**Background**

A firm rents soccer robots to schools and clubs for courses and weekend tournaments. Beginners drive them, they hit walls and each other, and the depot turns them round between bookings. The firm needs a three-wheel omni soccer robot chassis that drives in any direction, ready to run with battery and controller, with a raised mount for a camera or marker. It will take 100 a year.

**Goals**

- Drive at 2 m/s or more in any direction.
- Carry 5 kg on the deck while driving, and still start at 1 m/s².
- Carry a 0.3 kg camera at least 220 mm above the floor.
- Play a 10-minute half at the motors' full rated load on one charge.
- Let users change the battery without tools and charge it outside the robot.
- Let teams bolt on their own M3 hardware, in places we can't foresee, without drilling.
- Let the depot change a wheel in 5 minutes with hand tools and the body closed.
- Have a main switch that can be reached from outside and cuts motor power.

**Constraints**

- The whole robot fits in an upright cylinder 360 mm across and 280 mm high.
- It weighs no more than 2.6 kg with its battery, without payload.
- It runs indoors on hard floor and on carpet with pile up to 4 mm, which must not touch the underside. Carpet fluff is normal.
- It takes 10 g collisions from any side. For the camera mount this means 30 N sideways at its top.
- When the robot stands still, people lean on the deck with 150 N, anywhere on it.

# The design

**What the loads come to**

The pieces add up to about 2.3 kg, against my first estimate of 2.1 kg. With 5 kg on the deck and the camera it is 7.6 kg, or 25 N on each wheel. A 10 g hit on the bare robot is about 230 N. A 150 N lean at the middle of the deck puts 58 N on each wheel. Over a corner, one wheel gets about 140 N.

**Wheel size and ground clearance**

The motors lie radially, each with its wheel directly on the gearbox shaft. A 36 mm gearmotor needs a 40 mm gap between plates, with the axle midway. A 60 mm wheel then leaves 7.7 mm under the lower plate and 5.5 mm under the mast screw, the lowest point of the body. With a 50 mm wheel that screw would clear the floor by 0.5 mm, and the speed would drop to 1.9 m/s.

**Two plates, cut to a triangle**

A single plate over the motors would be simpler, but the mast decides against it. 30 N at the disc, 200 mm above the deck, is 6 N m. One 2.28 mm sheet would have to hold that as a pair of 2,600 N forces. Two plates 40 mm apart hold it with less than 180 N each.

The outline is a triangle with cut corners, 125 mm from the centre to the corners. The long edges lie 82.5 mm out on the lower plate and 78.5 mm on the deck, where a lean on a wider edge would tip the robot. A round plate of 125 mm radius would add 0.1 kg per plate, most of the mass in hand. Steel of the same thickness would bring the robot to about 3 kg. I use 5052-H32.

Each plate has a laser-cut blank of its own. The lower plate's 39 slots, 3.2 mm wide on a 10 mm grid, take the teams' M3 screws and my own fittings in the bays. The deck has 33 of them. Its outer row is left out, as only a 6.9 mm strip would remain beside it, and 150 N between two standoffs would put about 240 MPa into that, past the 193 MPa yield. The 16.9 mm strip beside the next row sees about 120 MPa at its spare hole. Three more slots are left out and one is cut short over the supply leads, which lie 0.4 mm under the deck, where a screw could short them. Three windows near the middle let leads up. The deck's centre hole is reamed to 9.03 mm for the mast. Nine bought M3 x 40 brass standoffs join the plates.

**A rim without gaps**

One row of five rollers would drop the wheel 1.5 mm between rollers, onto its carrier, five times a turn, and shake the camera. I use two rows staggered by 36°. Each 19 mm roller spans 36.9° of the rim; its rounded ends leave a dip of less than 0.01 mm.

The rollers are rubber of 80 Shore A, press-moulded on brass sleeves; 3,000 a year justify a mould. Each turns on a hardened 2 mm pin. A carrier is three laser-cut sheets riveted together. The core is 1.9 mm thick, thinner than the pins, so the cheeks pinch them. Flats on the turned 6061 hub face opposite ways and set the stagger.

**Torque at each wheel**

The three drives are alike. Starting 7.6 kg at 1 m/s² takes 7.6 N. In the worst direction one wheel supplies two thirds of it: 5.1 N x 30 mm = 0.15 N m. Spinning up the rotor through 19.2:1 adds about 0.07 N m. The gearmotor is rated at 0.25 N m and stalls at 1.77, so rolling losses are covered during a short start. Unloaded, a wheel slips at about 0.2 N m (7.5 N x 0.9 x 30 mm), so the controller must ramp.

**Overhung wheels**

The outer roller row stands 32.7 mm beyond the front gearbox bearing, and the two bearings are 6 mm apart, so the front one carries 6.45 times the wheel load. Running, that is 160 N. With a central lean it is about 380 N, of 590 N static. An outboard bearing would cut this, but it puts a third bearing on one shaft and shuts the wheel in. I drew it overhung, as two set screws free a wheel; the check below rules that out.

**Keeping the motor level**

A 230 N hit along an axle bends the motor bracket, which has 22 mm of width left beside its gearbox notch. Alone it would see 230 x 18.9 / 19.1 = 228 MPa, past the 193 MPa yield. A sintered nylon saddle round each motor can, between the plates, stops the motor tilting and roughly halves that, to about 115 MPa. At 300 saddles a year a mould isn't needed.

**Mast**

A 9 mm rod of 6061-T6 passes through the deck and is screwed to the lower plate. At the deck it sees 6,000 / 71.6 = 84 MPa, against a yield of about 276 MPa.

**Power, leads and the switch**

Three motors at 2.5 A draw 7.5 A, and the board's 5 V supply up to about 1 A more. A bought 11.1 V, 2,200 mAh pack used to 80% lasts 12 minutes. It lies aslant in a sintered cradle under a hook-and-loop strap and slides out between two standoffs. Its plug faces along the edge, with nearly 16 mm for a finger above and below.

The controller limits each motor to 16 A. That is 48 A together, within the 60 A peak of the pack's connector. The rocker switch carries only gate current; opened, it cuts the motor supply and brakes the motors into a resistor. The model shows the board with its sockets only; its drivers, fuses and resistor are listed but not placed yet.

The motors end 33 mm from the centre, so their 18 AWG leads and encoder leads cross the free middle to sockets on the board. No lead crosses a moving joint.

**Building and servicing it**

Rollers go into carriers, and carriers onto hubs. Brackets and saddles go on the lower plate; each motor slides outward through its saddle into its bracket, and its wheel follows. Then come the board, switch, inlet, cradle and plugs, the standoffs, the deck, the mast and the disc. The battery goes in last. To reach a motor, the depot removes the disc and nine deck screws. A worn roller means a new carrier or drilling out rivets.

**Check against the brief**

- Speed: 2.3 m/s unloaded at 11.1 V (800 rpm at 12 V, on a 60 mm wheel). At the pack's 9.9 V cut-off it is about 2.1 m/s before load losses. Rated torque takes off about 0.35 m/s (2.5 x 0.25 / 1.77), so 2 m/s isn't shown under load. It is to be tested, and a faster gearmotor chosen if it falls short.
- 5 kg and 1 m/s²: met by calculation, 0.22 N m before rolling losses, against 1.77 at stall.
- Camera height: met, 252 mm against 220. The disc has no holes for the camera, which has to be clamped or stuck on. Unless a test shows that this holds at 30 N, the disc needs holes.
- 10-minute half: met by calculation, 12 minutes.
- Battery change without tools, outside charging: met, as a strap and a plug free the whole pack.
- M3 hardware without drilling: met on the slot grid, except over the battery cradle and the saddles, where no nut fits under the deck, and over the supply leads, where the deck has no slots. The outer 17 mm along each long edge of the deck has only a few spare holes.
- Wheel change in 5 minutes: to be timed. The set screws lie outside the plates.
- Main switch: within reach at the edge; its circuit is to be tested. The rocker's raised end stands about 3.5 mm past the lower plate and 7.5 mm past the deck, so a knock there can switch the robot off. It needs a collar round it, or a place further in. It isn't meant to be hit on a moving robot. That stop goes by radio, and its program must also brake when commands fail.
- Envelope: 321 mm across and 252 mm high without the wheel guards asked for below; to be checked with them. Each has 19 mm to stand out.
- Mass: 2.3 kg without the board's components, the guards and their bearings, which may add 0.3 kg in all; to be checked.
- Carpet: met, 5.5 mm clear against 4 mm of pile. Fluff in the open rollers is to be tested.
- 10 g collisions: met, without payload, for the bracket along the axle, and for the mast at 30 N. The thrust that this hit puts into the gearbox is to be tested. Missed with 5 kg aboard: the hit is then about 750 N, and the bracket bends. Missed for a blow across a wheel: 230 N there puts about 1,500 N on the front bearing. Each wheel needs a guard fixed to both plates, with an outboard bearing for its hub. Its strength at 750 N, weight and effect on the wheel change have to be worked out, and it must not block the battery, which slides out less than 1 mm past one wheel. A full-speed wall hit with the camera fitted may also bend the mast: the camera alone brings about 0.8 J. A thicker rod has to be worked out, and then tested. The battery's outer corner stands 3.6 mm past the deck and only 0.4 mm inside the lower plate's edge, so a blow above that plate can strike the pack. It needs a shield there that still lets it slide out without tools.
- 150 N lean: met within about 50 mm of the centre, or 25 mm with 5 kg aboard. Missed over a corner, where the front bearing sees about 900 N. This is the price of the overhung wheels, and the outboard bearings must take it. At a long edge the lean also works to tip the robot, as that edge lies up to 9 mm outside the line between two wheels: 1.3 N m, against 1.6 from the robot's own weight. A deck as wide as the lower plate would lie 13 mm outside, and 1.9 N m would tip it. A tipping test must confirm the margin.

**Bare wheels**

The model that follows still has bare wheels, without the guards and outboard bearings, and no shield at the battery's corner or round the switch. All of these hold up its release.

design.py (build123d, millimetres) builds the pieces and their assembly, and ends with product, the parts list, where each made piece names the folder of its shop programs. Its other words: bodies: what moves as one, the first standing still; joins: how the copies of a body hold; joints: a tree, each at 0 in the pose drawn; couples: gears, screws, belts and cables; rolls: how it runs on the floor; cables: drawn only; order: each copy with the way it comes from, and how far; show: about six seconds of the product at work; along: threaded on before the wire is fixed; carries: the load of its use; yearly: how many are made in a year; spec: the ratings, loads, sizes and flows of such a product; drives: what moves each axis; tools: tool points with their payload. Part 1 of 2:

FILE: design.py
"""Three-wheel omni soccer robot chassis: two slotted plates, three radial gearmotors, double-row omni wheels, a mast with a disc."""
import math

from build123d import *


UP = (Align.CENTER, Align.CENTER, Align.MIN)
DOWN = (Align.CENTER, Align.CENTER, Align.MAX)
OUTWARD = (Align.MIN, Align.CENTER, Align.MIN)

# ---- Stock and fasteners
SHEET = 2.28  # plates and brackets
BEND_R = SHEET
M3, M4 = 3, 4
M3_HOLE, M4_HOLE = 3.3, 4.5
M3_PITCH, M3_TAP_DRILL = 0.5, 2.5
M4_PITCH, M4_TAP_DRILL = 0.7, 3.3
COUNTERSUNK_HEAD = 8.96  # ISO 10642 M4

# ---- Layout: a drive at each cut corner, a bay behind each long edge
DRIVE_BEARINGS = (180, 300, 60)
BOARD_BAY, BATTERY_BAY, _ = BAY_BEARINGS = (0, 120, 240)
WHEEL_TURNS = (158, 28, 345)
WHEEL_D = 60
AXLE_Z = WHEEL_D / 2
STANDOFF_L, STANDOFF_AF, STANDOFF_THREAD = 40, 5.5, 8
AXLE_UP = STANDOFF_L / 2  # the motors lie midway between the plates
BAY_FLOOR = AXLE_Z - AXLE_UP
UNDERSIDE = BAY_FLOOR - SHEET
BAY_ROOF = BAY_FLOOR + STANDOFF_L
DECK = BAY_ROOF + SHEET

# ---- Chassis plate
EDGE_R = 82.5  # centre to a long edge
DECK_EDGE_R = 78.5  # the deck is narrower, so that a lean on its edge doesn't tip the robot
CORNER_R = 125  # centre to a cut corner
PLATE_FILLET = 4
STANDOFF_R, STANDOFF_PITCH = 75, 82  # line of the standoffs along each long edge
SPARE_HOLE_R = 89
SLOT_W, SLOT_PITCH = 3.2, 10  # M3 slots on a 10 mm grid
COMB_SLOTS, COMB_FROM, COMB_TO = 5, 30, 50  # slots square to the edge
SIDE_SLOT_START = 30
SIDE_SLOTS = {30: 35, 40: 45, 50: 55}  # row: far end
LONG_SLOTS = {60: 65, 70: 75}  # row: half length
INNER_ROW, OUTER_ROW = LONG_SLOTS
LEAD_COVERS = ((30, -38, -27), (40, -48, -27), (50, -58, -27), (INNER_ROW, -68, -42))  # row, from, to: the deck is left uncut here, over the supply leads in the battery bay
WINDOW_FROM, WINDOW_TO, WINDOW_HALF_ANGLE, WINDOW_FILLET = 15, 24.5, 30, 3.5

# ---- Motor bracket
BRACKET_W, BRACKET_FILLET = 40, 4
BRACKET_H = 38
BRACKET_NOTCH, BRACKET_NOTCH_H, FOOT_GAP = 18, 6, 11  # the gearbox dips into the bend and the foot here
BRACKET_FOOT = 24
FOOT_BOLT_R, FOOT_BOLT_PITCH = 115, 30
PILOT_PLAY = 0.2

# ---- Motor saddle: it props the steel can against both plates, so that the bracket isn't bent by the overhang
SADDLE_D, SADDLE_BORE, SADDLE_W, SADDLE_L, SADDLE_H, SADDLE_CHAMFER = 39, 36.3, 29, 10, 39.9, 0.4
SADDLE_ROW, SADDLE_PEG_D, SADDLE_PEG_L = 40, 2.8, 2  # two pegs stand in the far ends of this row's side slots
SADDLE_R, SADDLE_PEG_Y, _ = Vector(SADDLE_ROW, SIDE_SLOTS[SADDLE_ROW]).rotate(Axis.Z, BOARD_BAY - DRIVE_BEARINGS[2])

# ---- Mast and disc
MAST_D, MAST_H, MAST_CHAMFER = 9, 197, 0.3
MAST_L = DECK - BAY_FLOOR + MAST_H  # it passes through the deck and stands on the lower plate: no joint carries its bending
MAST_BORE = 9.03  # reamed in the deck, for bright bar 9 h9
MAST_THREAD, MAST_DRILL_DEPTH = 12, 16  # M4 at both ends
DISC_D, DISC_T, DISC_CHAMFER, DISC_SINK = 55, 3.04, 0.4, 9

# ---- Omni wheel
ROLLERS = 5  # in each of the two rows
ROLLER_D, ROLLER_L, ROLLER_EDGE = 13, 19, 1
ROLLER_R = (WHEEL_D - ROLLER_D) / 2  # axle to pin
SLEEVE_D, SLEEVE_L, SLEEVE_BORE, SLEEVE_CHAMFER = 5, 19.9, 2.1, 0.2  # its ends stand out of the rubber and take the thrust
SLEEVE_GROOVE_D, SLEEVE_GROOVE_W, SLEEVE_GROOVE_PITCH = 4.2, 2, 9  # two grooves key the rubber
PIN_D, PIN_L, PIN_PLAY = 2, 23.8, 0.2  # needle roller, length h13: 1.8 lies in each notch, 1.2 at the least
CHEEK_T, CORE_T = 1.52, 1.9  # the core is thinner than the pins, so the rivets bed them in the cheeks
CARRIER_T = CORE_T + 2 * CHEEK_T
CARRIER_D, CARRIER_PLAY = 57, 0.15
POCKET_W, POCKET_GAP, POCKET_FILLET = 20.2, 0.8, 1
RIVET_R, RIVET_D, RIVET_HOLE = 23.5, 3, 3.1
RIVET_HEAD_D, RIVET_HEAD_H, RIVET_ROLL_D, RIVET_ROLL_H, RIVET_BORE = 5.5, 0.9, 4.5, 0.6, 2.1
WHEEL_PCD, WHEEL_BOLTS = 25, 3  # a socket fits between each nut and the hub
HUB_D, HUB_BOSS_L, HUB_CHAMFER = 16, 11, 0.4  # on an 8 mm shaft, 16 holds a full diameter of set screw
SEAT_D, SEAT_FLAT = 18, 8.2  # a flat, so far from the axis, keys each row; the two flats face opposite ways and so stagger the rows
FLANGE_D, FLANGE_T = 31, 7.5
HUB_L = HUB_BOSS_L + 2 * CARRIER_T + FLANGE_T
FLANGE_Z = HUB_BOSS_L + CARRIER_T
HUB_GAP = 1  # bracket to hub
SET_SCREW_Z, SET_SCREW_ANGLES, SET_SCREW_LS = 5.5, (90, -90), (5, 4)  # the longer one bears on the shaft's flat; both end flush

# ---- Gearmotor PG36, bought whole; its front face is z = 0 and the shaft points to +z
MOTOR_D = 36
FRONT_L, RING_L, ADAPTER_L, CAN_L, CAP_L = 12, 17, 5, 37, 19
GEARBOX_L = FRONT_L + RING_L + ADAPTER_L
CAN_END = -GEARBOX_L - CAN_L
MOTOR_END = CAN_END - CAP_L
MOTOR_PCD, MOTOR_SCREWS, MOTOR_THREAD = 28, 4, 7  # standard face of a 36 mm gearbox, four M3, as for a 28 mm gearbox
PILOT_D, PILOT_H = 22, 2.5
SHAFT_D, SHAFT_L, SHAFT_FLAT, FLAT_L = 8, 20, 7, 15
BEARING_D, BEARING_W, BEARING_ZS = 16, 5, (-6, -12)  # 688ZZ
CASE_PCD, CASE_SCREW_D, CASE_SCREW_L, CASE_HEAD_D, CASE_HEAD_H = 30, 2.5, 25, 4.5, 2.5
MODULE, RING_TEETH, FAST_SUN, SLOW_SUN, PLANETS = 0.5, 46, 17, 11, 3
GEAR_W, WEB_T, GEAR_GAP, PLANET_PIN = 5, 3, 0.2, 3
SLOW_Z = -FRONT_L - 2 * GEAR_GAP - WEB_T - GEAR_W  # rear faces of the two stages
FAST_Z = SLOW_Z - 2 * GEAR_GAP - WEB_T - GEAR_W
FAST_RATIO, SLOW_RATIO = 1 + RING_TEETH / FAST_SUN, 1 + RING_TEETH / SLOW_SUN
CAN_WALL, ROTOR_SHAFT_D, ARMATURE_D, ARMATURE_L, ARMATURE_Z = 1.2, 3.2, 24, 18, -59
COMMUTATOR_D, COMMUTATOR_L, COMMUTATOR_Z, BELL_T = 7, 5, -68, 2
SENSOR_BOARD_D, SENSOR_BOARD_Z, PCB_T = 28, -75, 1.6
DISC_MAGNET_D, DISC_MAGNET_T, DISC_MAGNET_Z = 14, 3, -80
LEAD_UP, LEAD_OFFSETS = 10, (-3.2, -1, 2)  # where the plus, minus and encoder leads leave the cap
MOTOR_RPM, RATED_TORQUE, STALL_TORQUE = 800, 0.25, 1.77

# ---- Electrics in the bays; x runs outward through the bay, y along its edge
BOARD_CORNERS = ((24, 18), (24, -18), (32.5, -18), (56.5, -60), (66, -60), (66, -27), (75, -27), (75, 70), (62.5, 70), (32.5, 18))
BOARD_FILLET, BOARD_NOTCH_R = 2, 4.5  # the notch clears the middle standoff
BOARD_BOLTS = ((35.5, 0), (INNER_ROW, -30), (INNER_ROW, 24), (INNER_ROW, 53))  # in the lower plate's slots
SPACER_D, SPACER_L, SPACER_BORE = 6, 5, 3.2
BOARD_Z = BAY_FLOOR + SPACER_L
BOARD_TOP = BOARD_Z + PCB_T
MOTOR_SOCKETS = ((68, -3, -90), (68, -18, -90), (68, 12, -90))  # x, y, turn
ENCODER_SOCKETS = ((49, 28.5, 0), (49, 22.6, 0), (49, 34.4, 0))
STOP_SOCKET, HOST_SOCKET = (48, -33, 0), (70.5, 60.5, -90)
SUPPLY_PADS, SUPPLY_HOLE = (27.5, 0, -90), 3  # the leads from the battery inlet are soldered in here
XT30_L, XT30_W, XT30_PITCH, XT30_HOLE, XT30_SOCKET_H, XT30_MATED_H = 10.2, 5.2, 5, 1.8, 9, 16  # AMASS XT30
XT60_L, XT60_W, XT60_PITCH, XT60_DEPTH, XT60_NOSE, XT60_GRIP = 15.8, 8.2, 7.2, 13, 8, 14  # AMASS XT60
XT60_FLANGE_L, XT60_FLANGE_W, XT60_FLANGE_T, XT60_SCREW_PITCH, XT60_CUP_D, XT60_CUP_L = 34, 16, 3, 25, 4, 5  # its panel inlet
PH_W, PH_PITCH, PH_ENDS, PH_HOLE, PH_SOCKET_H, PH_MATED_H = 4.5, 2, 1.9, 0.75, 6, 8  # JST PH
STOP_WAYS, ENCODER_WAYS, HOST_WAYS = 2, 4, 6
PANEL_X, PANEL_Y, PANEL_W, PANEL_H, PANEL_FOOT, PANEL_BOLT_PITCH = 80, -45, 38, 38, 16, 26  # the rocker's raised end stands out past the plates
SWITCH_L, SWITCH_W, SWITCH_RIM, SWITCH_DEPTH, SWITCH_TILT = 31, 25, 2.2, 17, 8  # snap-in rocker
SWITCH_CUT_L, SWITCH_CUT_W, SWITCH_PANEL_MIN, SWITCH_PANEL_MAX = 28.5, 22, 0.8, 3
SWITCH_TAB_W, SWITCH_TAB_L, SWITCH_TABS = 6.3, 9, [[0, 0], [10, 0]]
SWITCH_UP, PANEL_CUT_L = 22, SWITCH_CUT_L + 0.2  # the cut-out is longer in sheet over 1.5
SUPPLY_LEAD_D, POWER_LEAD_D, ENCODER_LEAD_D, STOP_LEAD_D = 3.2, 1.8, 2.4, 1.3  # 14 AWG, 18 AWG, four cores, 22 AWG

# ---- Battery: it lies aslant in its bay, and slides straight out between two standoffs
BATTERY_L, BATTERY_W, BATTERY_H, BATTERY_FILLET = 78, 26, 34, 2  # 75 of cells and 3 of protection board
BATTERY_SLANT, BATTERY_FROM, BATTERY_ASIDE = 55, 3, -31.5  # its direction in the bay; its inner end and its middle line, from the mast
BALANCE_L, BALANCE_W, BALANCE_DEPTH, BALANCE_Y = 12.4, 5.7, 7, -7.5  # JST XH balance socket in its outer end
CRADLE_L, CRADLE_WALL, CRADLE_END, CRADLE_FLOOR, CRADLE_KERB, CRADLE_PLAY, CRADLE_CHAMFER = 66, 2, 3, 2.5, 8, 0.6, 0.8
CRADLE_H = BATTERY_H + CRADLE_PLAY + 2 * CRADLE_FLOOR
CRADLE_BOLTS, CRADLE_EAR_D = ((49, -2 * SLOT_PITCH), (OUTER_ROW, 10)), 12  # in two slots that lie square to each other
STRAP_W, STRAP_T, STRAP_Y, STRAP_PLAY = 16, 1, 4.5, 0.2  # round the battery lengthwise, in a groove of the cradle
INLET_X, INLET_Y = (INNER_ROW + OUTER_ROW) / 2, -40  # with 16 of room for a finger above and below the plug
INLET_H, INLET_FOOT, INLET_BOLT_X, INLET_PLAY = 29, 17, -11, 0.4  # its bracket


# ---------------------------------------------------------------- frame

def plate_profile(edge_r, long_slots):
    half_cut = (edge_r - CORNER_R * math.cos(math.radians(60))) / math.sin(math.radians(60))
    flare = math.tan(math.radians(WINDOW_HALF_ANGLE))
    with BuildSketch() as bay_slots:
        with Locations(((COMB_FROM + COMB_TO) / 2, 0)), GridLocations(0, SLOT_PITCH, 1, COMB_SLOTS):
            SlotCenterToCenter(COMB_TO - COMB_FROM, SLOT_W)
        for row, end in SIDE_SLOTS.items():
            with Locations((row, 0)), GridLocations(0, SIDE_SLOT_START + end, 1, 2):
                SlotCenterToCenter(end - SIDE_SLOT_START, SLOT_W, rotation=90)
        for row, half in long_slots.items():
            with Locations((row, 0)):
                SlotCenterToCenter(2 * half, SLOT_W, rotation=90)
        with Locations((STANDOFF_R, 0)), GridLocations(0, STANDOFF_PITCH / 2, 1, 5):  # three standoffs, two spare holes
            Circle(M3_HOLE / 2)
    with BuildSketch() as drive_holes:
        Polygon(*[(x, side * x * flare) for x, side in ((WINDOW_FROM, 1), (WINDOW_FROM, -1), (WINDOW_TO, -1), (WINDOW_TO, 1))], align=None)
        fillet(drive_holes.vertices(), WINDOW_FILLET)
        with Locations((SPARE_HOLE_R, 0), (FOOT_BOLT_R, FOOT_BOLT_PITCH / 2), (FOOT_BOLT_R, -FOOT_BOLT_PITCH / 2)):
            Circle(M3_HOLE / 2)
    with BuildSketch() as profile:
        Polygon(*[Vector(CORNER_R, y).rotate(Axis.Z, a) for a in DRIVE_BEARINGS for y in (-half_cut, half_cut)], align=None)
        fillet(profile.vertices(), PLATE_FILLET)
        with PolarLocations(0, 3, BAY_BEARINGS[0]):
            add(bay_slots.sketch, mode=Mode.SUBTRACT)
        with PolarLocations(0, 3, DRIVE_BEARINGS[0]):
            add(drive_holes.sketch, mode=Mode.SUBTRACT)
        Circle(M4_HOLE / 2, mode=Mode.SUBTRACT)
    return profile.sketch


def make_chassis_plate():
    """The lower plate."""
    with BuildPart() as plate:
        extrude(plate_profile(EDGE_R, LONG_SLOTS), amount=SHEET)
    return plate.part


def make_deck_plate():
    """Narrower, without the outer row and the slots over the supply leads; its centre hole fits the mast."""
    with BuildPart() as plate:
        extrude(plate_profile(DECK_EDGE_R, {INNER_ROW: LONG_SLOTS[INNER_ROW]}), amount=SHEET)
        for row, start, end in LEAD_COVERS:
            with Locations(Rot(0, 0, BATTERY_BAY) * Pos(row, (start + end) / 2, 0)):
                Box(2 * SLOT_W, end - start, SHEET, align=UP)
        Hole(MAST_BORE / 2)
    return plate.part


def bent_angle(width, foot, height):
    """A strip bent square: the foot lies on z = 0 toward -x, the upright's outer face on x = 0."""
    with BuildPart() as angle:
        with BuildSketch(Plane.XZ) as section:
            Polygon((-foot, 0), (0, 0), (0, height), (-SHEET, height), (-SHEET, SHEET), (-foot, SHEET), align=None)
            fillet(section.vertices().sort_by_distance((0, 0))[0], BEND_R + SHEET)
            fillet(section.vertices().sort_by_distance((-SHEET, SHEET))[0], BEND_R)
        extrude(amount=width / 2, both=True)
        tips = angle.edges().filter_by(Axis.X).group_by(Axis.Z)[-1] + angle.edges().filter_by(Axis.Z).group_by(Axis.X)[0]
        fillet(tips, BRACKET_FILLET)
    return angle.part


def make_motor_bracket():
    with BuildPart() as bracket:
        add(bent_angle(BRACKET_W, BRACKET_FOOT, BRACKET_H))
        with Locations((FOOT_BOLT_R - CORNER_R, 0, SHEET)), GridLocations(0, FOOT_BOLT_PITCH, 1, 2):
            Hole(M3_HOLE / 2, SHEET)
        for length, width in ((BRACKET_NOTCH_H, BRACKET_NOTCH), (BRACKET_FOOT, FOOT_GAP)):
            Box(length, width, BRACKET_NOTCH_H, align=(Align.MAX, Align.CENTER, Align.MIN), mode=Mode.SUBTRACT)
        with BuildSketch(Plane.YZ), Locations((0, AXLE_UP)):
            Circle((PILOT_D + PILOT_PLAY) / 2)
            with PolarLocations(MOTOR_PCD / 2, MOTOR_SCREWS, 45):
                Circle(M3_HOLE / 2)
        extrude(amount=-SHEET, mode=Mode.SUBTRACT)
    return bracket.part


def make_motor_saddle():
    """A collar with a flat foot and a flat crown; the motor slides through it along x."""
    with BuildPart() as saddle:
        with BuildSketch(Plane.YZ):
            Rectangle(SADDLE_W, SADDLE_H, align=(Align.CENTER, Align.MIN))
            with Locations((0, AXLE_UP)):
                Circle(SADDLE_D / 2)
                Circle(SADDLE_BORE / 2, mode=Mode.SUBTRACT)
        extrude(amount=SADDLE_L / 2, both=True)
        chamfer(saddle.edges().filter_by(GeomType.CIRCLE).group_by(SortBy.RADIUS)[0], SADDLE_CHAMFER)
        with Locations((0, SADDLE_PEG_Y), (0, -SADDLE_PEG_Y)):
            Cylinder(SADDLE_PEG_D / 2, SADDLE_PEG_L, align=DOWN)
        chamfer(saddle.edges().group_by(Axis.Z)[0], SADDLE_CHAMFER)
    return saddle.part


def make_mast():
    with BuildPart() as mast:
        Cylinder(MAST_D / 2, MAST_L, align=UP)
        chamfer(mast.edges().filter_by(GeomType.CIRCLE), MAST_CHAMFER)
        with Locations(Plane.XY.offset(MAST_L), Plane.YX):
            CounterSinkHole(M4 / 2, M4 / 2 + MAST_CHAMFER, MAST_THREAD, 90)
            Hole(M4_TAP_DRILL / 2, MAST_DRILL_DEPTH)
    return mast.part


def make_disc():
    with BuildPart() as disc:
        Cylinder(DISC_D / 2, DISC_T, align=UP)
        chamfer(disc.edges().group_by(Axis.Z)[-1], DISC_CHAMFER)
        with Locations((0, 0, DISC_T)):
            CounterSinkHole(M4_HOLE / 2, DISC_SINK / 2, counter_sink_angle=90)
    return disc.part


# ---------------------------------------------------------------- omni wheel

def barrel_radius(along):
    """A roller's radius at this distance from its middle: its outline lies on the wheel's circle."""
    return math.sqrt((WHEEL_D / 2) ** 2 - along**2) - ROLLER_R


def carrier_profile(notched):
    """A five-spoke star with a spoke and the bore's flat on +x; it fits either face up. The core is notched for the ends of the pins."""
    half = POCKET_W / 2
    floor_mid, floor_end = (ROLLER_R - barrel_radius(y) - POCKET_GAP for y in (0, half))
    with BuildSketch() as pocket:
        with BuildLine():
            ThreePointArc((floor_end, -half), (floor_mid, 0), (floor_end, half))
            Polyline((floor_end, half), (WHEEL_D / 2, half), (WHEEL_D / 2, -half), (floor_end, -half))
        make_face()
    with BuildSketch() as bore:
        Circle((SEAT_D + CARRIER_PLAY) / 2)
        split(bisect_by=Plane.YZ.offset(SEAT_FLAT + CARRIER_PLAY / 2), keep=Keep.BOTTOM)
    with BuildSketch() as star:
        Circle(CARRIER_D / 2)
        with PolarLocations(0, ROLLERS, 180):
            add(pocket.sketch, mode=Mode.SUBTRACT)
        fillet([corner for corner in star.vertices() if abs(corner.Y) > 1], POCKET_FILLET)
        if notched:
            with PolarLocations(ROLLER_R, ROLLERS, 180):
                Rectangle(PIN_D + PIN_PLAY, PIN_L + PIN_PLAY, mode=Mode.SUBTRACT)
        add(bore.sketch, mode=Mode.SUBTRACT)
        with PolarLocations(WHEEL_PCD / 2, 2 * WHEEL_BOLTS):  # each row uses every other hole
            Circle(M3_HOLE / 2, mode=Mode.SUBTRACT)
        with PolarLocations(RIVET_R, ROLLERS):
            Circle(RIVET_HOLE / 2, mode=Mode.SUBTRACT)
    return star.sketch


def make_carrier_cheek():
    with BuildPart() as cheek:
        extrude(carrier_profile(notched=False), amount=CHEEK_T)
    return cheek.part


def make_carrier_core():
    with BuildPart() as core:
        extrude(carrier_profile(notched=True), amount=CORE_T)
    return core.part


def make_hub():
    """The boss with the set screws faces the motor; the flange spaces the two rows."""
    with BuildPart() as hub:
        for d, z, length in ((HUB_D, 0, HUB_L), (SEAT_D, HUB_BOSS_L, HUB_L - HUB_BOSS_L), (FLANGE_D, FLANGE_Z, FLANGE_T)):
            with Locations((0, 0, z)):
                Cylinder(d / 2, length, align=UP)
        Hole(SHAFT_D / 2)  # H7, for the gearmotor's 8 mm shaft
        chamfer([rim for rim in hub.edges().filter_by(GeomType.CIRCLE) if not rim.is_interior], HUB_CHAMFER)
        with Locations((SEAT_FLAT, 0, HUB_BOSS_L), Location((-SEAT_FLAT, 0, FLANGE_Z + FLANGE_T), (0, 0, 180))):
            Box(SEAT_D, SEAT_D, CARRIER_T, align=OUTWARD, mode=Mode.SUBTRACT)
        with Locations((0, 0, FLANGE_Z + FLANGE_T)), PolarLocations(WHEEL_PCD / 2, WHEEL_BOLTS):
            Hole(M3_HOLE / 2, FLANGE_T)
        with Locations(*[Location((0, 0, SET_SCREW_Z), (0, 0, a)) * Rot(0, 90, 0) for a in SET_SCREW_ANGLES]):
            Cylinder(M4 / 2, HUB_D, align=UP, mode=Mode.SUBTRACT)
    return hub.part


def make_roller_sleeve():
    with BuildPart() as sleeve:
        Cylinder(SLEEVE_D / 2, SLEEVE_L)
        chamfer(sleeve.edges().filter_by(GeomType.CIRCLE), SLEEVE_CHAMFER)
        with BuildSketch(Plane.XZ), Locations((SLEEVE_D / 2, 0)), GridLocations(0, SLEEVE_GROOVE_PITCH, 1, 2):
            Rectangle(SLEEVE_D - SLEEVE_GROOVE_D, SLEEVE_GROOVE_W)
        revolve(axis=Axis.Z, mode=Mode.SUBTRACT)
        Hole(SLEEVE_BORE / 2)
    return sleeve.part


def roller_barrel():
    half = ROLLER_L / 2
    with BuildPart() as barrel:
        with BuildSketch(Plane.XZ) as section:
            with BuildLine():
                ThreePointArc((barrel_radius(half), -half), (ROLLER_D / 2, 0), (barrel_radius(half), half))
                Polyline((barrel_radius(half), half), (0, half), (0, -half), (barrel_radius(half), -half))
            make_face()
            fillet(section.vertices().group_by(Axis.X)[-1], ROLLER_EDGE)
        revolve(axis=Axis.Z)
    return barrel.part


def make_roller():
    """Rubber, 80 Shore A, moulded and bonded on the sleeve."""
    with BuildPart() as roller:
        add(roller_barrel())
        add(make_roller_sleeve(), mode=Mode.SUBTRACT)
        Hole(SLEEVE_GROOVE_D / 2)
    return roller.part


def make_roller_pin():
    with BuildPart() as pin:
        Cylinder(PIN_D / 2, PIN_L, align=UP)
        chamfer(pin.edges().filter_by(GeomType.CIRCLE), 0.2)
    return pin.part


def make_rivet():
    """Semi-tubular, as set: the tail is rolled over."""
    with BuildPart() as rivet:
        with BuildSketch(Plane.XZ):
            with BuildLine():
                tail = -CARRIER_T
                Polyline((0, RIVET_HEAD_H), (0, tail + 0.8), (RIVET_BORE / 2, tail + 0.4), (RIVET_BORE / 2, tail))
                ThreePointArc((RIVET_BORE / 2, tail), ((RIVET_BORE + RIVET_ROLL_D) / 4, tail - RIVET_ROLL_H), (RIVET_ROLL_D / 2, tail))
                Polyline((RIVET_ROLL_D / 2, tail), (RIVET_D / 2, tail), (RIVET_D / 2, 0), (RIVET_HEAD_D / 2, 0), (RIVET_HEAD_D / 2, 0.2))
                TangentArc((0, RIVET_HEAD_H), (RIVET_HEAD_D / 2, 0.2), tangent=(1, 0))
            make_face()
        revolve(axis=Axis.Z)
    return rivet.part


# ---------------------------------------------------------------- gearmotor

def planet_orbit(sun_teeth):
    return MODULE * (RING_TEETH + sun_teeth) / 4


def ring(outer, bore, height, z=0):
    with BuildPart() as part:
        with BuildSketch(Plane.XY.offset(z)):
            Circle(outer / 2)
            Circle(bore / 2, mode=Mode.SUBTRACT)
        extrude(amount=height)
    return part.part


def make_gearbox_front():
    with BuildPart() as front:
        Cylinder(MOTOR_D / 2, FRONT_L, align=DOWN)
        chamfer(front.edges().group_by(Axis.Z)[-1], 0.8)
        chamfer(front.edges().group_by(Axis.Z)[0], 0.3)
        with PolarLocations(MOTOR_PCD / 2, MOTOR_SCREWS, 45):
            Hole(M3 / 2, MOTOR_THREAD)
        Cylinder(PILOT_D / 2, PILOT_H, align=UP)
        chamfer(front.edges().group_by(Axis.Z)[-1], 0.3)
        Hole(SHAFT_D / 2 + 0.1)
        with Locations((0, 0, -FRONT_L)):
            Cylinder(BEARING_D / 2, FRONT_L + BEARING_ZS[0] + BEARING_W, align=UP, mode=Mode.SUBTRACT)
            with PolarLocations(CASE_PCD / 2, 4):
                Cylinder(CASE_SCREW_D / 2, FRONT_L / 2, align=UP, mode=Mode.SUBTRACT)
    return front.part


def make_output_bearing():
    with BuildPart() as bearing:
        add(ring(BEARING_D, SHAFT_D + 0.04, BEARING_W))
        for z in (0, BEARING_W - 0.3):  # the shields lie below the rings
            add(ring(BEARING_D - 2.4, SHAFT_D + 2.4, 0.3, z), mode=Mode.SUBTRACT)
    return bearing.part


def make_ring_gear():
    with BuildPart() as gear:
        add(ring(MOTOR_D, MODULE * RING_TEETH, RING_L, -FRONT_L - RING_L))
        with PolarLocations(CASE_PCD / 2, 4):
            Hole(CASE_SCREW_D / 2 + 0.1)
    return gear.part


def make_gearbox_adapter():
    with BuildPart() as adapter:
        add(ring(MOTOR_D, 13, ADAPTER_L, -GEARBOX_L))
        chamfer(adapter.edges().filter_by(GeomType.CIRCLE).group_by(SortBy.RADIUS)[-1], 0.3)
        with Locations(Plane.YX.offset(GEARBOX_L)), PolarLocations(CASE_PCD / 2, 4):
            CounterBoreHole(CASE_SCREW_D / 2 + 0.1, CASE_HEAD_D / 2 + 0.1, CASE_HEAD_H)
    return adapter.part


def make_case_screw():
    with BuildPart() as screw:
        Cylinder(CASE_SCREW_D / 2, CASE_SCREW_L, align=UP)
        Cylinder(CASE_HEAD_D / 2, CASE_HEAD_H - 0.2, align=DOWN)
    return screw.part


def planet_carrier(sun_teeth, z):
    """A web in front of the stage whose rear face is z, with a pin for each planet."""
    with BuildPart() as carrier:
        with Locations((0, 0, z + GEAR_W + GEAR_GAP)):
            Cylinder(MODULE * RING_TEETH / 2 - 1, WEB_T, align=UP)
            with PolarLocations(planet_orbit(sun_teeth), PLANETS):
                Cylinder(PLANET_PIN / 2, GEAR_W + GEAR_GAP, align=DOWN)
    return carrier.part


def make_output_shaft():
    with BuildPart() as shaft:
        with Locations((0, 0, SHAFT_L)):
            Cylinder(SHAFT_D / 2, SHAFT_L + FRONT_L + GEAR_GAP, align=DOWN)
        chamfer(shaft.edges().group_by(Axis.Z)[-1], 0.4)
        with Locations((SHAFT_FLAT, 0, SHAFT_L)):
            Box(SHAFT_D, SHAFT_D, FLAT_L, align=DOWN, mode=Mode.SUBTRACT)
        add(planet_carrier(SLOW_SUN, SLOW_Z))
    return shaft.part


def make_first_carrier():
    with BuildPart() as carrier:
        add(planet_carrier(FAST_SUN, FAST_Z))
        with Locations((0, 0, SLOW_Z + GEAR_W)):
            Cylinder(MODULE * SLOW_SUN / 2, GEAR_W + GEAR_GAP, align=DOWN)  # sun of the slow stage
    return carrier.part


def make_planet(sun_teeth):
    return ring(MODULE * (RING_TEETH - sun_teeth) / 2 - 0.08, PLANET_PIN, GEAR_W)


def make_motor_can():
    with BuildPart() as can:
        add(ring(MOTOR_D - 0.2, ROTOR_SHAFT_D + 0.06, CAN_L, CAN_END))
        fillet(can.edges().filter_by(GeomType.CIRCLE).group_by(SortBy.RADIUS)[-1].sort_by(Axis.Z)[-1], CAN_WALL)
        with Locations((0, 0, CAN_END)):
            Cylinder(MOTOR_D / 2 - CAN_WALL, CAN_L - CAN_WALL, align=UP, mode=Mode.SUBTRACT)
        add(ring(13, ROTOR_SHAFT_D + 0.06, 4, -GEARBOX_L))  # front bush, centred in the adapter
    return can.part


def make_field_magnet():
    with BuildPart() as magnet:
        with BuildSketch(Plane.XZ):
            with Locations((ARMATURE_D / 2 + 0.4, ARMATURE_Z - 2)):
                Rectangle(MOTOR_D / 2 - CAN_WALL - ARMATURE_D / 2 - 0.4, ARMATURE_L + 4, align=Align.MIN)
        revolve(axis=Axis.Z, revolution_arc=130)
    return magnet.part


def make_end_bell():
    """Carries the rear bush, the two brushes and the terminals on which the encoder board sits."""
    with BuildPart() as bell:
        add(ring(MOTOR_D - 2 * CAN_WALL, ROTOR_SHAFT_D + 0.06, BELL_T, CAN_END))
        with Locations((0, 0, CAN_END + BELL_T)), PolarLocations(COMMUTATOR_D / 2 + 0.05, 2, 90):
            Box(9, 4, COMMUTATOR_L, align=(Align.MIN, Align.CENTER, Align.MIN))
        with Locations((0, 0, CAN_END)), PolarLocations(11, 2, 90):
            Box(0.6, 3, CAN_END - SENSOR_BOARD_Z - PCB_T, align=DOWN)
    return bell.part


def make_rotor():
    with BuildPart() as rotor:
        with BuildSketch(Plane.XY.offset(ARMATURE_Z)):
            Circle(ARMATURE_D / 2)
            with PolarLocations(ARMATURE_D / 2, 5):
                Rectangle(6, 2, mode=Mode.SUBTRACT)  # winding slots
        extrude(amount=ARMATURE_L)
        with Locations((0, 0, ARMATURE_Z + ARMATURE_L / 2)):
            Cylinder(ARMATURE_D / 2 - 2, ARMATURE_L + 7)  # the winding and its heads
        with Locations((0, 0, COMMUTATOR_Z)):
            Cylinder(COMMUTATOR_D / 2, COMMUTATOR_L, align=UP)
        with Locations((0, 0, FAST_Z)):
            Cylinder(ROTOR_SHAFT_D / 2, FAST_Z - DISC_MAGNET_Z, align=DOWN)
            Cylinder(MODULE * FAST_SUN / 2, GEAR_W, align=UP)  # sun of the fast stage
    return rotor.part


def make_encoder_magnet():
    return ring(DISC_MAGNET_D, ROTOR_SHAFT_D, DISC_MAGNET_T, DISC_MAGNET_Z)


def make_encoder_board():
    with BuildPart() as board:
        add(ring(SENSOR_BOARD_D, 6, PCB_T, SENSOR_BOARD_Z))
        with Locations((0, 0, SENSOR_BOARD_Z)), PolarLocations(DISC_MAGNET_D / 2 + 1.5, 2, 135, 180):
            Box(1.5, 4, SENSOR_BOARD_Z - DISC_MAGNET_Z, align=DOWN)  # Hall sensors
    return board.part


def make_encoder_cap():
    with BuildPart() as cap:
        with Locations((0, 0, CAN_END)):
            Cylinder(MOTOR_D / 2 - 0.1, CAP_L, align=DOWN)
            fillet(cap.edges().group_by(Axis.Z)[0], 1.5)
            Cylinder(MOTOR_D / 2 - 1.6, CAP_L - 1.5, align=DOWN, mode=Mode.SUBTRACT)
        with BuildSketch(Plane.XY.offset(MOTOR_END)), Locations((LEAD_UP, 0)):
            SlotOverall(11, 4, rotation=90)  # the leads leave here
        extrude(amount=2, mode=Mode.SUBTRACT)
    return cap.part


# ---------------------------------------------------------------- electrics

def socket_place(socket):
    x, y, turn = socket
    return Location((x, y, 0), (0, 0, turn))


def board_outline():
    with BuildSketch() as outline:
        Polygon(*BOARD_CORNERS, align=None)
        with Locations((STANDOFF_R, 0)):
            Circle(BOARD_NOTCH_R, mode=Mode.SUBTRACT)
        fillet(outline.vertices(), BOARD_FILLET)
    return outline.sketch


def make_controller_board():
    with BuildPart() as board:
        extrude(board_outline(), amount=PCB_T)
        with Locations(*BOARD_BOLTS):
            Hole(SPACER_BORE / 2)
        for seats, pitch, ways, hole in ((MOTOR_SOCKETS, XT30_PITCH, 2, XT30_HOLE), ([SUPPLY_PADS], XT60_PITCH, 2, SUPPLY_HOLE),
                                         (ENCODER_SOCKETS, PH_PITCH, ENCODER_WAYS, PH_HOLE), ([STOP_SOCKET], PH_PITCH, STOP_WAYS, PH_HOLE),
                                         ([HOST_SOCKET], PH_PITCH, HOST_WAYS, PH_HOLE)):
            with Locations(*map(socket_place, seats)), GridLocations(pitch, 0, ways, 1):
                Hole(hole / 2)
    return board.part


def xt_section(length, width, inset=0):
    """Two corners are cut, so that the plug goes in one way round."""
    with BuildSketch() as section:
        Rectangle(length - 2 * inset, width - 2 * inset)
        chamfer(section.vertices().group_by(Axis.X)[0], width / 4 - inset / 2)
    return section.sketch


def make_power_socket():
    with BuildPart() as socket:
        extrude(xt_section(XT30_L, XT30_W), amount=XT30_SOCKET_H)
        with BuildSketch(Plane.XY.offset(XT30_SOCKET_H)):
            add(xt_section(XT30_L, XT30_W, 0.6))
        extrude(amount=-XT30_SOCKET_H / 2, mode=Mode.SUBTRACT)
        with GridLocations(XT30_PITCH, 0, 2, 1):
            Cylinder(XT30_HOLE / 2 - 0.1, PCB_T + 1, align=DOWN)
    return socket.part


def make_power_plug():
    with BuildPart() as plug:
        with BuildSketch(Plane.XY.offset(XT30_SOCKET_H)):
            add(xt_section(XT30_L, XT30_W))
        extrude(amount=XT30_MATED_H - XT30_SOCKET_H)
        with BuildSketch(Plane.XY.offset(XT30_SOCKET_H)):
            add(xt_section(XT30_L, XT30_W, 0.6))
        extrude(amount=-XT30_SOCKET_H / 2)
    return plug.part


def make_battery_inlet():
    """The flange bears on z = 0, and the mouth looks along +z."""
    with BuildPart() as inlet:
        with BuildSketch():
            RectangleRounded(XT60_FLANGE_L, XT60_FLANGE_W, XT60_FLANGE_W / 4)
            with GridLocations(XT60_SCREW_PITCH, 0, 2, 1):
                Circle(M3_HOLE / 2, mode=Mode.SUBTRACT)
        extrude(amount=XT60_FLANGE_T)
        extrude(xt_section(XT60_L, XT60_W), amount=-XT60_DEPTH)
        with BuildSketch(Plane.XY.offset(XT60_FLANGE_T)):
            add(xt_section(XT60_L, XT60_W, 0.9))
        extrude(amount=-XT60_NOSE, mode=Mode.SUBTRACT)
        with Locations((0, 0, -XT60_DEPTH)), GridLocations(XT60_PITCH, 0, 2, 1):
            Cylinder(XT60_CUP_D / 2, XT60_CUP_L, align=DOWN)  # solder cups
    return inlet.part


def make_battery_plug():
    with BuildPart() as plug:
        extrude(xt_section(XT60_L, XT60_W), amount=XT60_GRIP)
        extrude(xt_section(XT60_L, XT60_W, 0.9), amount=-XT60_NOSE)
    return plug.part


def make_signal_socket(ways):
    length = ways * PH_PITCH + PH_ENDS
    with BuildPart() as socket:
        Box(length, PH_W, PH_SOCKET_H, align=UP)
        with Locations((0, 0, 1.5)):
            Box(length - 1, PH_W - 1, PH_SOCKET_H, align=UP, mode=Mode.SUBTRACT)
            with Locations((0, PH_W / 2)):
                Box(ways, 2, PH_SOCKET_H, align=UP, mode=Mode.SUBTRACT)  # keyway
        with GridLocations(PH_PITCH, 0, ways, 1):
            Cylinder(0.3, PCB_T + 1.5, align=DOWN)
    return socket.part


def make_signal_plug(ways):
    length = ways * PH_PITCH + PH_ENDS
    with BuildPart() as plug:
        with Locations((0, 0, 1.5)):
            Box(length - 1, PH_W - 1, PH_MATED_H - 1.5, align=UP)
            with Locations((0, PH_W / 2 - 0.5)):
                Box(ways - 0.2, 1, PH_MATED_H - 1.5, align=UP)  # key
        with Locations((0, 0, PH_MATED_H)):
            Box(length, PH_W, 1, align=DOWN)
    return plug.part


def make_battery():
    """It runs along +x from its inner end, where the leads leave on the -y side."""
    with BuildPart() as battery:
        Box(BATTERY_L, BATTERY_W, BATTERY_H, align=OUTWARD)
        fillet(battery.edges(), BATTERY_FILLET)
        with Locations((BATTERY_L, BALANCE_Y, BATTERY_H / 2)):
            Box(2 * BALANCE_DEPTH, BALANCE_W, BALANCE_L, mode=Mode.SUBTRACT)
    return battery.part


def strap_loop(play):
    """The strap's path round the cradle's end wall and the battery, as a solid."""
    with BuildPart() as loop:
        with BuildSketch(Plane.XZ.offset(-STRAP_Y)):
            with Locations(((BATTERY_L - CRADLE_END) / 2, CRADLE_H / 2)):
                length, height = BATTERY_L + CRADLE_END, CRADLE_H - 2 * (STRAP_T + STRAP_PLAY)
                RectangleRounded(length + 2 * (STRAP_T + play), height + 2 * (STRAP_T + play), 2 * STRAP_T)
                RectangleRounded(length, height, STRAP_T, mode=Mode.SUBTRACT)
        extrude(amount=STRAP_W / 2 + play, both=True)
    return loop.part


def make_battery_strap():
    """Its two tails stand out of the cradle's mouth and close on each other over the battery's end."""
    return strap_loop(0)


def make_battery_cradle():
    """A sleeve along x, shut at the inner end. Its -y side is open, for the battery's leads and a finger."""
    inside = BATTERY_W + 2 * CRADLE_PLAY
    with BuildPart() as cradle:
        with Locations((-CRADLE_END, 0)):
            Box(CRADLE_L + CRADLE_END, inside + 2 * CRADLE_WALL, CRADLE_H, align=OUTWARD)
        with BuildSketch():
            with Locations(*[(Vector(x, y).rotate(Axis.Z, -BATTERY_SLANT) - Vector(BATTERY_FROM, BATTERY_ASIDE)) for x, y in CRADLE_BOLTS]):
                Circle(CRADLE_EAR_D / 2)
                Rectangle(CRADLE_EAR_D, CRADLE_EAR_D / 2, align=(Align.CENTER, Align.MIN))
                Circle(M3_HOLE / 2, mode=Mode.SUBTRACT)
        extrude(amount=CRADLE_FLOOR)
        with Locations((0, 0, CRADLE_FLOOR)):
            Box(CRADLE_L, inside, BATTERY_H + CRADLE_PLAY, align=OUTWARD, mode=Mode.SUBTRACT)
        chamfer(cradle.faces().sort_by(Axis.X)[-1].inner_wires().edges(), CRADLE_CHAMFER)
        with Locations((-CRADLE_END, STRAP_Y - STRAP_W / 2 - STRAP_PLAY, CRADLE_KERB)):
            Box(CRADLE_L + CRADLE_END, BATTERY_W, CRADLE_H - 2 * CRADLE_KERB, align=(Align.MIN, Align.MAX, Align.MIN), mode=Mode.SUBTRACT)
        add(strap_loop(2 * STRAP_PLAY), mode=Mode.SUBTRACT)
    return cradle.part


def make_inlet_bracket():
    """The notch is open at the top, so that the inlet drops in with its leads on."""
    with BuildPart() as bracket:
        add(bent_angle(XT60_FLANGE_L, INLET_FOOT, INLET_H))
        with Locations((INLET_BOLT_X, 0, SHEET)), GridLocations(0, OUTER_ROW - INNER_ROW, 1, 2):
            Hole(M3_HOLE / 2, SHEET)
        with BuildSketch(Plane.YZ):
            with Locations((0, AXLE_UP - (XT60_W + INLET_PLAY) / 2)):
                Rectangle(XT60_L + INLET_PLAY, INLET_H, align=(Align.CENTER, Align.MIN))
            with Locations((0, AXLE_UP)), GridLocations(XT60_SCREW_PITCH, 0, 2, 1):
                Circle(M3 / 2)
        extrude(amount=-SHEET, mode=Mode.SUBTRACT)
    return bracket.part


def make_switch_bracket():
    with BuildPart() as bracket:
        add(bent_angle(PANEL_W, PANEL_FOOT, PANEL_H))
        with Locations((OUTER_ROW - PANEL_X, 0, SHEET)), GridLocations(0, PANEL_BOLT_PITCH, 1, 2):
            Hole(M3_HOLE / 2, SHEET)
        with BuildSketch(Plane.YZ), Locations((0, SWITCH_UP)):
            Rectangle(PANEL_CUT_L, SWITCH_CUT_W)
        extrude(amount=-SHEET, mode=Mode.SUBTRACT)
    return bracket.part


def make_switch_housing():
    with BuildPart() as housing:
        with Locations((0, 0, SWITCH_RIM / 2)):
            Box(SWITCH_L, SWITCH_W, SWITCH_RIM)
        fillet(housing.edges().filter_by(Axis.Z), 1)
        chamfer(housing.faces().sort_by(Axis.Z)[-1].edges(), 0.5)
        with Locations((0, 0, -SWITCH_DEPTH / 2)):
            Box(SWITCH_CUT_L - 0.3, SWITCH_CUT_W - 0.3, SWITCH_DEPTH)
        with BuildSketch(Plane.XZ):  # snap wedges at both ends; their slopes take every panel thickness
            end = SWITCH_CUT_L / 2 - 0.2
            Polygon((end, -SWITCH_PANEL_MIN), (end + 0.75, -SWITCH_PANEL_MAX - 0.4), (end, -SWITCH_DEPTH * 0.65), align=None)
            mirror(about=Plane.YZ)
        extrude(amount=SWITCH_CUT_W * 0.22, both=True)
        with Locations((0, 0, -2.5 - SWITCH_L / 10)):  # well for the rocker
            Box(SWITCH_CUT_L - 2.3, SWITCH_CUT_W - 1.7, SWITCH_L, align=(Align.CENTER, Align.CENTER, Align.MIN), mode=Mode.SUBTRACT)
        with Locations(Location((0, 0, SWITCH_RIM / 2), (90, 0, 0))):
            Cylinder(0.65, SWITCH_CUT_W - 0.8, mode=Mode.SUBTRACT)  # the rocker's pivots snap in here
        with Locations(*[(x, y, -SWITCH_DEPTH - SWITCH_TAB_L / 2) for x, y in SWITCH_TABS]):
            Box(0.8, SWITCH_TAB_W, SWITCH_TAB_L)
        with Locations(*[Location((x, y, -SWITCH_DEPTH - SWITCH_TAB_L * 0.6), (0, 90, 0)) for x, y in SWITCH_TABS]):
            Cylinder(SWITCH_TAB_W / 7, 2, mode=Mode.SUBTRACT)
    return housing.part


def make_switch_rocker():
    r, slope = SWITCH_CUT_L / 2 - 1.3, math.tan(math.radians(SWITCH_TILT))
    top = SWITCH_RIM / 2 + 0.3  # height of the V's bottom above the pivot
    with BuildPart() as level:
        with BuildSketch(Plane.XZ):
            Circle(r)
            Polygon((0, top), (r, top + r * slope), (r, -2), (-r, -2), (-r, top + r * slope), align=None, mode=Mode.INTERSECT)
        extrude(amount=SWITCH_CUT_W / 2 - 1, both=True)
        with Locations(Location((0, 0, 0), (90, 0, 0))):
            Cylinder(0.6, SWITCH_CUT_W - 0.9)
        with BuildSketch(Plane(Location((0.55 * r, 0, top + 0.55 * r * slope), (0, -SWITCH_TILT, 0)))):
            Rectangle(r * 0.4, 0.6)  # I: on
        extrude(amount=-0.2, mode=Mode.SUBTRACT)
        with BuildSketch(Plane(Location((-0.55 * r, 0, top + 0.55 * r * slope), (0, SWITCH_TILT, 0)))):
            Circle(r * 0.2)  # O: off
            Circle(r * 0.2 - 0.5, mode=Mode.SUBTRACT)
        extrude(amount=-0.2, mode=Mode.SUBTRACT)
    with BuildPart() as rocker:
        with Locations(Location((0, 0, SWITCH_RIM / 2), (0, -SWITCH_TILT, 0))):
            add(level.part)
    return rocker.part


# ---------------------------------------------------------------- standard parts

def make_standoff():
    with BuildPart() as standoff:
        with BuildSketch():
            RegularPolygon(STANDOFF_AF / 2, 6, major_radius=False, rotation=30)
        extrude(amount=STANDOFF_L)
        with Locations(Plane.XY.offset(STANDOFF_L), Plane.YX):
            Hole(M3 / 2, STANDOFF_THREAD)
    return standoff.part


def shank(d, length):
    with BuildPart() as part:
        Cylinder(d / 2, length, align=DOWN)
        chamfer(part.edges().group_by(Axis.Z)[0], 0.12 * d)
    return part.part


def hex_socket(across, top, depth):
    with BuildPart() as part:
        with BuildSketch(Plane.XY.offset(top)):
            RegularPolygon(across / 2, 6, major_radius=False)
        extrude(amount=-depth)
    return part.part


def domed_head(d, height, rim, flat):
    with BuildPart() as head:
        with BuildSketch(Plane.XZ):
            with BuildLine():
                Polyline((flat / 2, height), (0, height), (0, 0), (d / 2, 0), (d / 2, rim))
                RadiusArc((flat / 2, height), (d / 2, rim), d / 2)
            make_face()
        revolve(axis=Axis.Z)
    return head.part


def make_pan_screw(length):
    """ISO 7045 M3"""
    with BuildPart() as screw:
        add([shank(M3, length), domed_head(5.6, 2.4, 1.1, 3.2)])
        with Locations((0, 0, 2.4)), PolarLocations(0, 2, 0, 180):
            Box(3, 0.7, 1.4, align=DOWN, mode=Mode.SUBTRACT)
    return screw.part


def make_button_screw(d, length):
    """ISO 7380"""
    height = 0.55 * d
    with BuildPart() as screw:
        add([shank(d, length), domed_head(1.9 * d, height, 0.08 * d, 0.8 * d)])
        add(hex_socket({M3: 2, M4: 2.5}[d], height, 0.6 * height), mode=Mode.SUBTRACT)
    return screw.part


def make_cap_screw(length):
    """ISO 4762 M3"""
    with BuildPart() as screw:
        Cylinder(5.5 / 2, M3, align=UP)
        chamfer(screw.edges().group_by(Axis.Z)[-1], 0.3)
        add(shank(M3, length))
        add(hex_socket(2.5, M3, 1.6), mode=Mode.SUBTRACT)
    return screw.part


def make_countersunk_screw(length):
    """ISO 10642 M4"""
    with BuildPart() as screw:
        Cone(M4 / 2, COUNTERSUNK_HEAD / 2, (COUNTERSUNK_HEAD - M4) / 2, align=DOWN)
        add(shank(M4, length))
        add(hex_socket(2.5, 0, 1.8), mode=Mode.SUBTRACT)
    return screw.part


def make_set_screw(length):
    """ISO 4026 M4"""
    with BuildPart() as screw:
        add(shank(M4, length))
        add(hex_socket(2, 0, 1.5), mode=Mode.SUBTRACT)
    return screw.part


def make_lock_nut():
    """ISO 10511 M3"""
    with BuildPart() as nut:
        Cylinder(2.6, 4, align=UP)
        chamfer(nut.edges().group_by(Axis.Z)[-1], 0.4)
        with BuildSketch():
            RegularPolygon(5.5 / 2, 6, major_radius=False)
        extrude(amount=2.4)
        Hole(M3 / 2)
    return nut.part


# ---------------------------------------------------------------- places

FLIP = Rot(180, 0, 0)
MOTOR_R = CORNER_R - SHEET  # centre to a gearbox face
HUB_Z = SHEET + HUB_GAP  # gearbox face to hub


def along_x(x, y, z):
    """A frame whose z points outward along x, and whose x points up."""
    return Plane((x, y, z), x_dir=(0, 0, 1), z_dir=(1, 0, 0)).location


def circle_of(radius, count, start=0):
    return PolarLocations(radius, count, start).local_locations


corners = [Rot(0, 0, a) for a in DRIVE_BEARINGS]
bays = [Rot(0, 0, a) for a in BAY_BEARINGS]
posts = [bay * Pos(STANDOFF_R, k * STANDOFF_PITCH) for bay in bays for k in (-1, 0, 1)]
motors = [corner * along_x(MOTOR_R, 0, AXLE_Z) for corner in corners]
shafts = [motor * Rot(0, 0, turn + SET_SCREW_ANGLES[0]) for motor, turn in zip(motors, WHEEL_TURNS)]
hubs = [motor * Location((0, 0, HUB_Z), (0, 0, turn)) for motor, turn in zip(motors, WHEEL_TURNS)]
# Each row's z points away from the flange; the outer row stands half a turn on.
rows = [row for hub in hubs for row in (hub * Pos(0, 0, FLANGE_Z) * FLIP, hub * Location((0, 0, FLANGE_Z + FLANGE_T), (0, 0, 180)))]
rollers = [row * seat * Location((0, 0, CARRIER_T / 2), (90, 0, 0)) for row in rows for seat in circle_of(ROLLER_R, ROLLERS, 180)]
wheel_bolts = [hub * seat for hub in hubs for seat in circle_of(WHEEL_PCD / 2, WHEEL_BOLTS)]
long_set_screws, short_set_screws = ([hub * Rot(0, 0, a) * along_x(HUB_D / 2, 0, SET_SCREW_Z) for hub in hubs] for a in SET_SCREW_ANGLES)
panel = Rot(0, 0, BOARD_BAY) * Pos(PANEL_X, PANEL_Y, BAY_FLOOR)
switch = panel * along_x(0, 0, SWITCH_UP) * Rot(0, 0, -90)
switch_pivot = switch * Pos(0, 0, SWITCH_RIM / 2)
battery_bay = Rot(0, 0, BATTERY_BAY)
cradle = battery_bay * Rot(0, 0, BATTERY_SLANT) * Pos(BATTERY_FROM, BATTERY_ASIDE, BAY_FLOOR)
battery_seat = cradle * Pos(0, 0, CRADLE_FLOOR)
cradle_bolts = [battery_bay * Pos(x, y) for x, y in CRADLE_BOLTS]
inlet_panel = battery_bay * Location((INLET_X, INLET_Y, BAY_FLOOR), (0, 0, 90))
inlet = inlet_panel * along_x(0, 0, AXLE_UP) * Rot(0, 0, 90)
inlet_face = inlet * Pos(0, 0, XT60_FLANGE_T)
foot_bolts = [corner * Pos(FOOT_BOLT_R, side * FOOT_BOLT_PITCH / 2) for corner in corners for side in (-1, 1)]
foot_bolts += [Rot(0, 0, BOARD_BAY) * Pos(OUTER_ROW, PANEL_Y + side * PANEL_BOLT_PITCH / 2) for side in (-1, 1)]
foot_bolts += [battery_bay * Pos(row, INLET_Y + INLET_BOLT_X) for row in LONG_SLOTS]
board_bolts = [Pos(x, y) for x, y in BOARD_BOLTS]
power_sockets, encoder_sockets, (stop_socket, host_socket, supply_pads) = (
    [Pos(0, 0, BOARD_TOP) * socket_place(s) for s in seats] for seats in (MOTOR_SOCKETS, ENCODER_SOCKETS, (STOP_SOCKET, HOST_SOCKET, SUPPLY_PADS)))
from_below = Pos(0, 0, UNDERSIDE) * FLIP

if __name__ == "__main__":
    def at(places, piece):
        return [place * piece for place in places]

    def each(places, *offsets):
        return [place * step for place in places for step in offsets]

    lock_nut = make_lock_nut()
    assembly = Compound(children=[
        Pos(0, 0, UNDERSIDE) * make_chassis_plate(),  # Chassis plate-1
        Pos(0, 0, BAY_ROOF) * make_deck_plate(),  # Deck plate-1
        *at(each(posts, Pos(0, 0, BAY_FLOOR)), make_standoff()),  # Standoff
        *at(each(posts, Pos(0, 0, DECK)), make_pan_screw(8)),  # Deck screw
        *at(each(posts, from_below), make_button_screw(M3, 8)),  # Floor screw
        Pos(0, 0, BAY_FLOOR) * make_mast(),  # Mast-1
        from_below * make_button_screw(M4, 12),  # Mast screw-1
        Pos(0, 0, DECK + MAST_H) * make_disc(),  # Disc-1
        Pos(0, 0, DECK + MAST_H + DISC_T - (DISC_SINK - COUNTERSUNK_HEAD) / 2) * make_countersunk_screw(12),  # Disc screw-1
        *at(each(corners, Pos(CORNER_R, 0, BAY_FLOOR)), make_motor_bracket()),  # Motor bracket
        *at(each(corners, Pos(SADDLE_R, 0, BAY_FLOOR)), make_motor_saddle()),  # Motor saddle
        *at(each(foot_bolts, from_below), make_button_screw(M3, 10)),  # Foot bolt
        *at(each(foot_bolts, Pos(0, 0, BAY_FLOOR + SHEET)), lock_nut),  # Foot nut
        *at(each(each(motors, Pos(0, 0, SHEET)), *circle_of(MOTOR_PCD / 2, MOTOR_SCREWS, 45)), make_cap_screw(8)),  # Motor screw
        *at(motors, make_gearbox_front()),  # Gearbox front
        *at(each(motors, *[Pos(0, 0, z) for z in BEARING_ZS]), make_output_bearing()),  # Output bearing
        *at(motors, make_ring_gear()),  # Ring gear
        *at(motors, make_gearbox_adapter()),  # Gearbox adapter
        *at(each(each(motors, Pos(0, 0, CASE_HEAD_H - GEARBOX_L)), *circle_of(CASE_PCD / 2, 4)), make_case_screw()),  # Case screw
        *at(motors, make_motor_can()),  # Motor can
        *at(each(motors, *circle_of(0, 2, 25)), make_field_magnet()),  # Field magnet
        *at(motors, make_end_bell()),  # Motor end bell
        *at(motors, make_encoder_board()),  # Encoder board
        *at(motors, make_encoder_cap()),  # Encoder cap
        *at(motors, make_rotor()),  # Rotor
        *at(motors, make_encoder_magnet()),  # Encoder magnet
        *at(motors, make_first_carrier()),  # First carrier
        *at(each(each(motors, Pos(0, 0, FAST_Z)), *circle_of(planet_orbit(FAST_SUN), PLANETS)), make_planet(FAST_SUN)),  # Fast planet
        *at(each(each(shafts, Pos(0, 0, SLOW_Z)), *circle_of(planet_orbit(SLOW_SUN), PLANETS)), make_planet(SLOW_SUN)),  # Slow planet
        *at(shafts, make_output_shaft()),  # Output shaft
        *at(hubs, make_hub()),  # Hub
        *at(long_set_screws, make_set_screw(SET_SCREW_LS[0])),  # Long set screw
        *at(short_set_screws, make_set_screw(SET_SCREW_LS[1])),  # Short set screw
        *at(each(rows, Pos(0, 0, 0), Pos(0, 0, CHEEK_T + CORE_T)), make_carrier_cheek()),  # Carrier cheek
        *at(each(rows, Pos(0, 0, CHEEK_T)), make_carrier_core()),  # Carrier core
        *at(each(each(rows, Pos(0, 0, CARRIER_T)), *circle_of(RIVET_R, ROLLERS)), make_rivet()),  # Rivet
        *at(rollers, make_roller()),  # Roller
        *at(rollers, make_roller_sleeve()),  # Roller sleeve
        *at(each(rollers, Pos(0, 0, -PIN_L / 2)), make_roller_pin()),  # Roller pin
        *at(each(wheel_bolts, Pos(0, 0, HUB_L)), make_cap_screw(25)),  # Wheel bolt
        *at(each(wheel_bolts, Pos(0, 0, HUB_BOSS_L) * FLIP * Rot(0, 0, 30)), lock_nut),  # Wheel nut
        Pos(0, 0, BOARD_Z) * make_controller_board(),  # Controller board-1
        *at(each(board_bolts, Pos(0, 0, BAY_FLOOR)), ring(SPACER_D, SPACER_BORE, SPACER_L)),  # Board spacer
        *at(each(board_bolts, from_below), make_button_screw(M3, 14)),  # Board bolt
        *at(each(board_bolts, Pos(0, 0, BOARD_TOP)), lock_nut),  # Board nut
        *at(power_sockets, make_power_socket()),  # Power socket
        *at(power_sockets, make_power_plug()),  # Power plug
        *at(encoder_sockets, make_signal_socket(ENCODER_WAYS)),  # Encoder socket
        *at(encoder_sockets, make_signal_plug(ENCODER_WAYS)),  # Encoder plug
        stop_socket * make_signal_socket(STOP_WAYS),  # Stop socket-1
        stop_socket * make_signal_plug(STOP_WAYS),  # Stop plug-1
        host_socket * make_signal_socket(HOST_WAYS),  # Host socket-1
        cradle * make_battery_cradle(),  # Battery cradle-1
        *at(each(cradle_bolts, from_below), make_button_screw(M3, 10)),  # Cradle bolt
        *at(each(cradle_bolts, Pos(0, 0, BAY_FLOOR + CRADLE_FLOOR)), lock_nut),  # Cradle nut
        battery_seat * make_battery(),  # Battery-1
        cradle * make_battery_strap(),  # Battery strap-1
        inlet_panel * make_inlet_bracket(),  # Inlet bracket-1
        inlet * make_battery_inlet(),  # Battery inlet-1
        *at(each([inlet_face], *circle_of(XT60_SCREW_PITCH / 2, 2)), make_button_screw(M3, 6)),  # Inlet screw
        inlet_face * make_battery_plug(),  # Battery plug-1
        panel * make_switch_bracket(),  # Switch bracket-1
        switch * make_switch_housing(),  # Stop switch housing-1
        switch * make_switch_rocker(),  # Stop switch rocker-1
    ])


# ---------------------------------------------------------------- product

def nth(piece, k, per=1):
    """The names of the k-th set (from 0) of a piece that comes in sets of per copies."""
    return [f"{piece}-{k * per + i + 1}" for i in range(per)]


def every(piece, count):
    return nth(piece, 0, count)


def point(place, x=0, y=0, z=0):
    return [round(v, 3) for v in (place * Pos(x, y, z)).position]


def way(place, x=0, y=0, z=1):
    return [round(v, 6) for v in (place * Pos(x, y, z)).position - place.position]


def hinge(name, on, place):
    return {"name": name, "type": "hinge", "on": on, "moves": name, "at": point(place), "axis": way(place)}


def put(copies, source, travel):
    return {"put": copies, "from": source, "travel": travel}


def thread(d, pitch, start, end, male=False):
    return {"male": male, "d": d, "pitch": pitch, "from": start, "to": end}


ABOVE, BELOW = [0, 0, 1], [0, 0, -1]
DRIVES = range(len(motors))
GEARMOTOR = "planetary gear motor PG36, 12 V, 800 rpm, gearbox 19.2:1, 0.25 N m at 2.5 A, with Hall encoder"
# Its parts: copies in one unit, material, finish, grams
GEARMOTOR_PARTS = {
    "Gearbox front": (1, "zinc", "zinc steel", 66), "Output bearing": (2, "bearing steel 100Cr6", "steel", 4),
    "Ring gear": (1, "sintered steel", "steel", 76), "Gearbox adapter": (1, "zinc", "zinc steel", 28),
    "Case screw": (4, "steel", "zinc steel", 1.2), "Motor can": (1, "steel DC01", "zinc steel", 46),
    "Field magnet": (2, "ferrite", "dark grey ferrite", 17), "Motor end bell": (1, "PA6-GF30", "black plastic", 6),
    "Encoder board": (1, "FR4", "green plastic", 2), "Encoder cap": (1, "ABS", "black plastic", 4),
    "Rotor": (1, "steel and copper", "copper", 78), "Encoder magnet": (1, "ferrite", "dark grey ferrite", 2),
    "First carrier": (1, "steel C45", "steel", 10), "Fast planet": (3, "PA6", "white plastic", 0.2),
    "Slow planet": (3, "sintered steel", "steel", 2), "Output shaft": (1, "steel C45", "steel", 21),
}
XT30 = "XT30 connector pair, board socket and plug, 15 A, 30 A peak"
XT60 = "XT60 connector pair, panel inlet XT60E-M and plug, 30 A, 60 A peak"
JST_PH = "JST PH {}-way connector pair, board socket and plug, 2 A"
ROCKER = "rectangular rocker switch 31 x 25, cut-out 28.5 x 22, 1-pole, 16 A"

pieces = {
    "Chassis plate": {"folder": "chassis_plate", "material": "aluminium 5052-H32", "finish": "brushed aluminium"},
    "Deck plate": {"folder": "deck_plate", "material": "aluminium 5052-H32", "finish": "brushed aluminium"},
    "Motor bracket": {"folder": "motor_bracket", "material": "aluminium 5052-H32", "finish": "aluminium"},
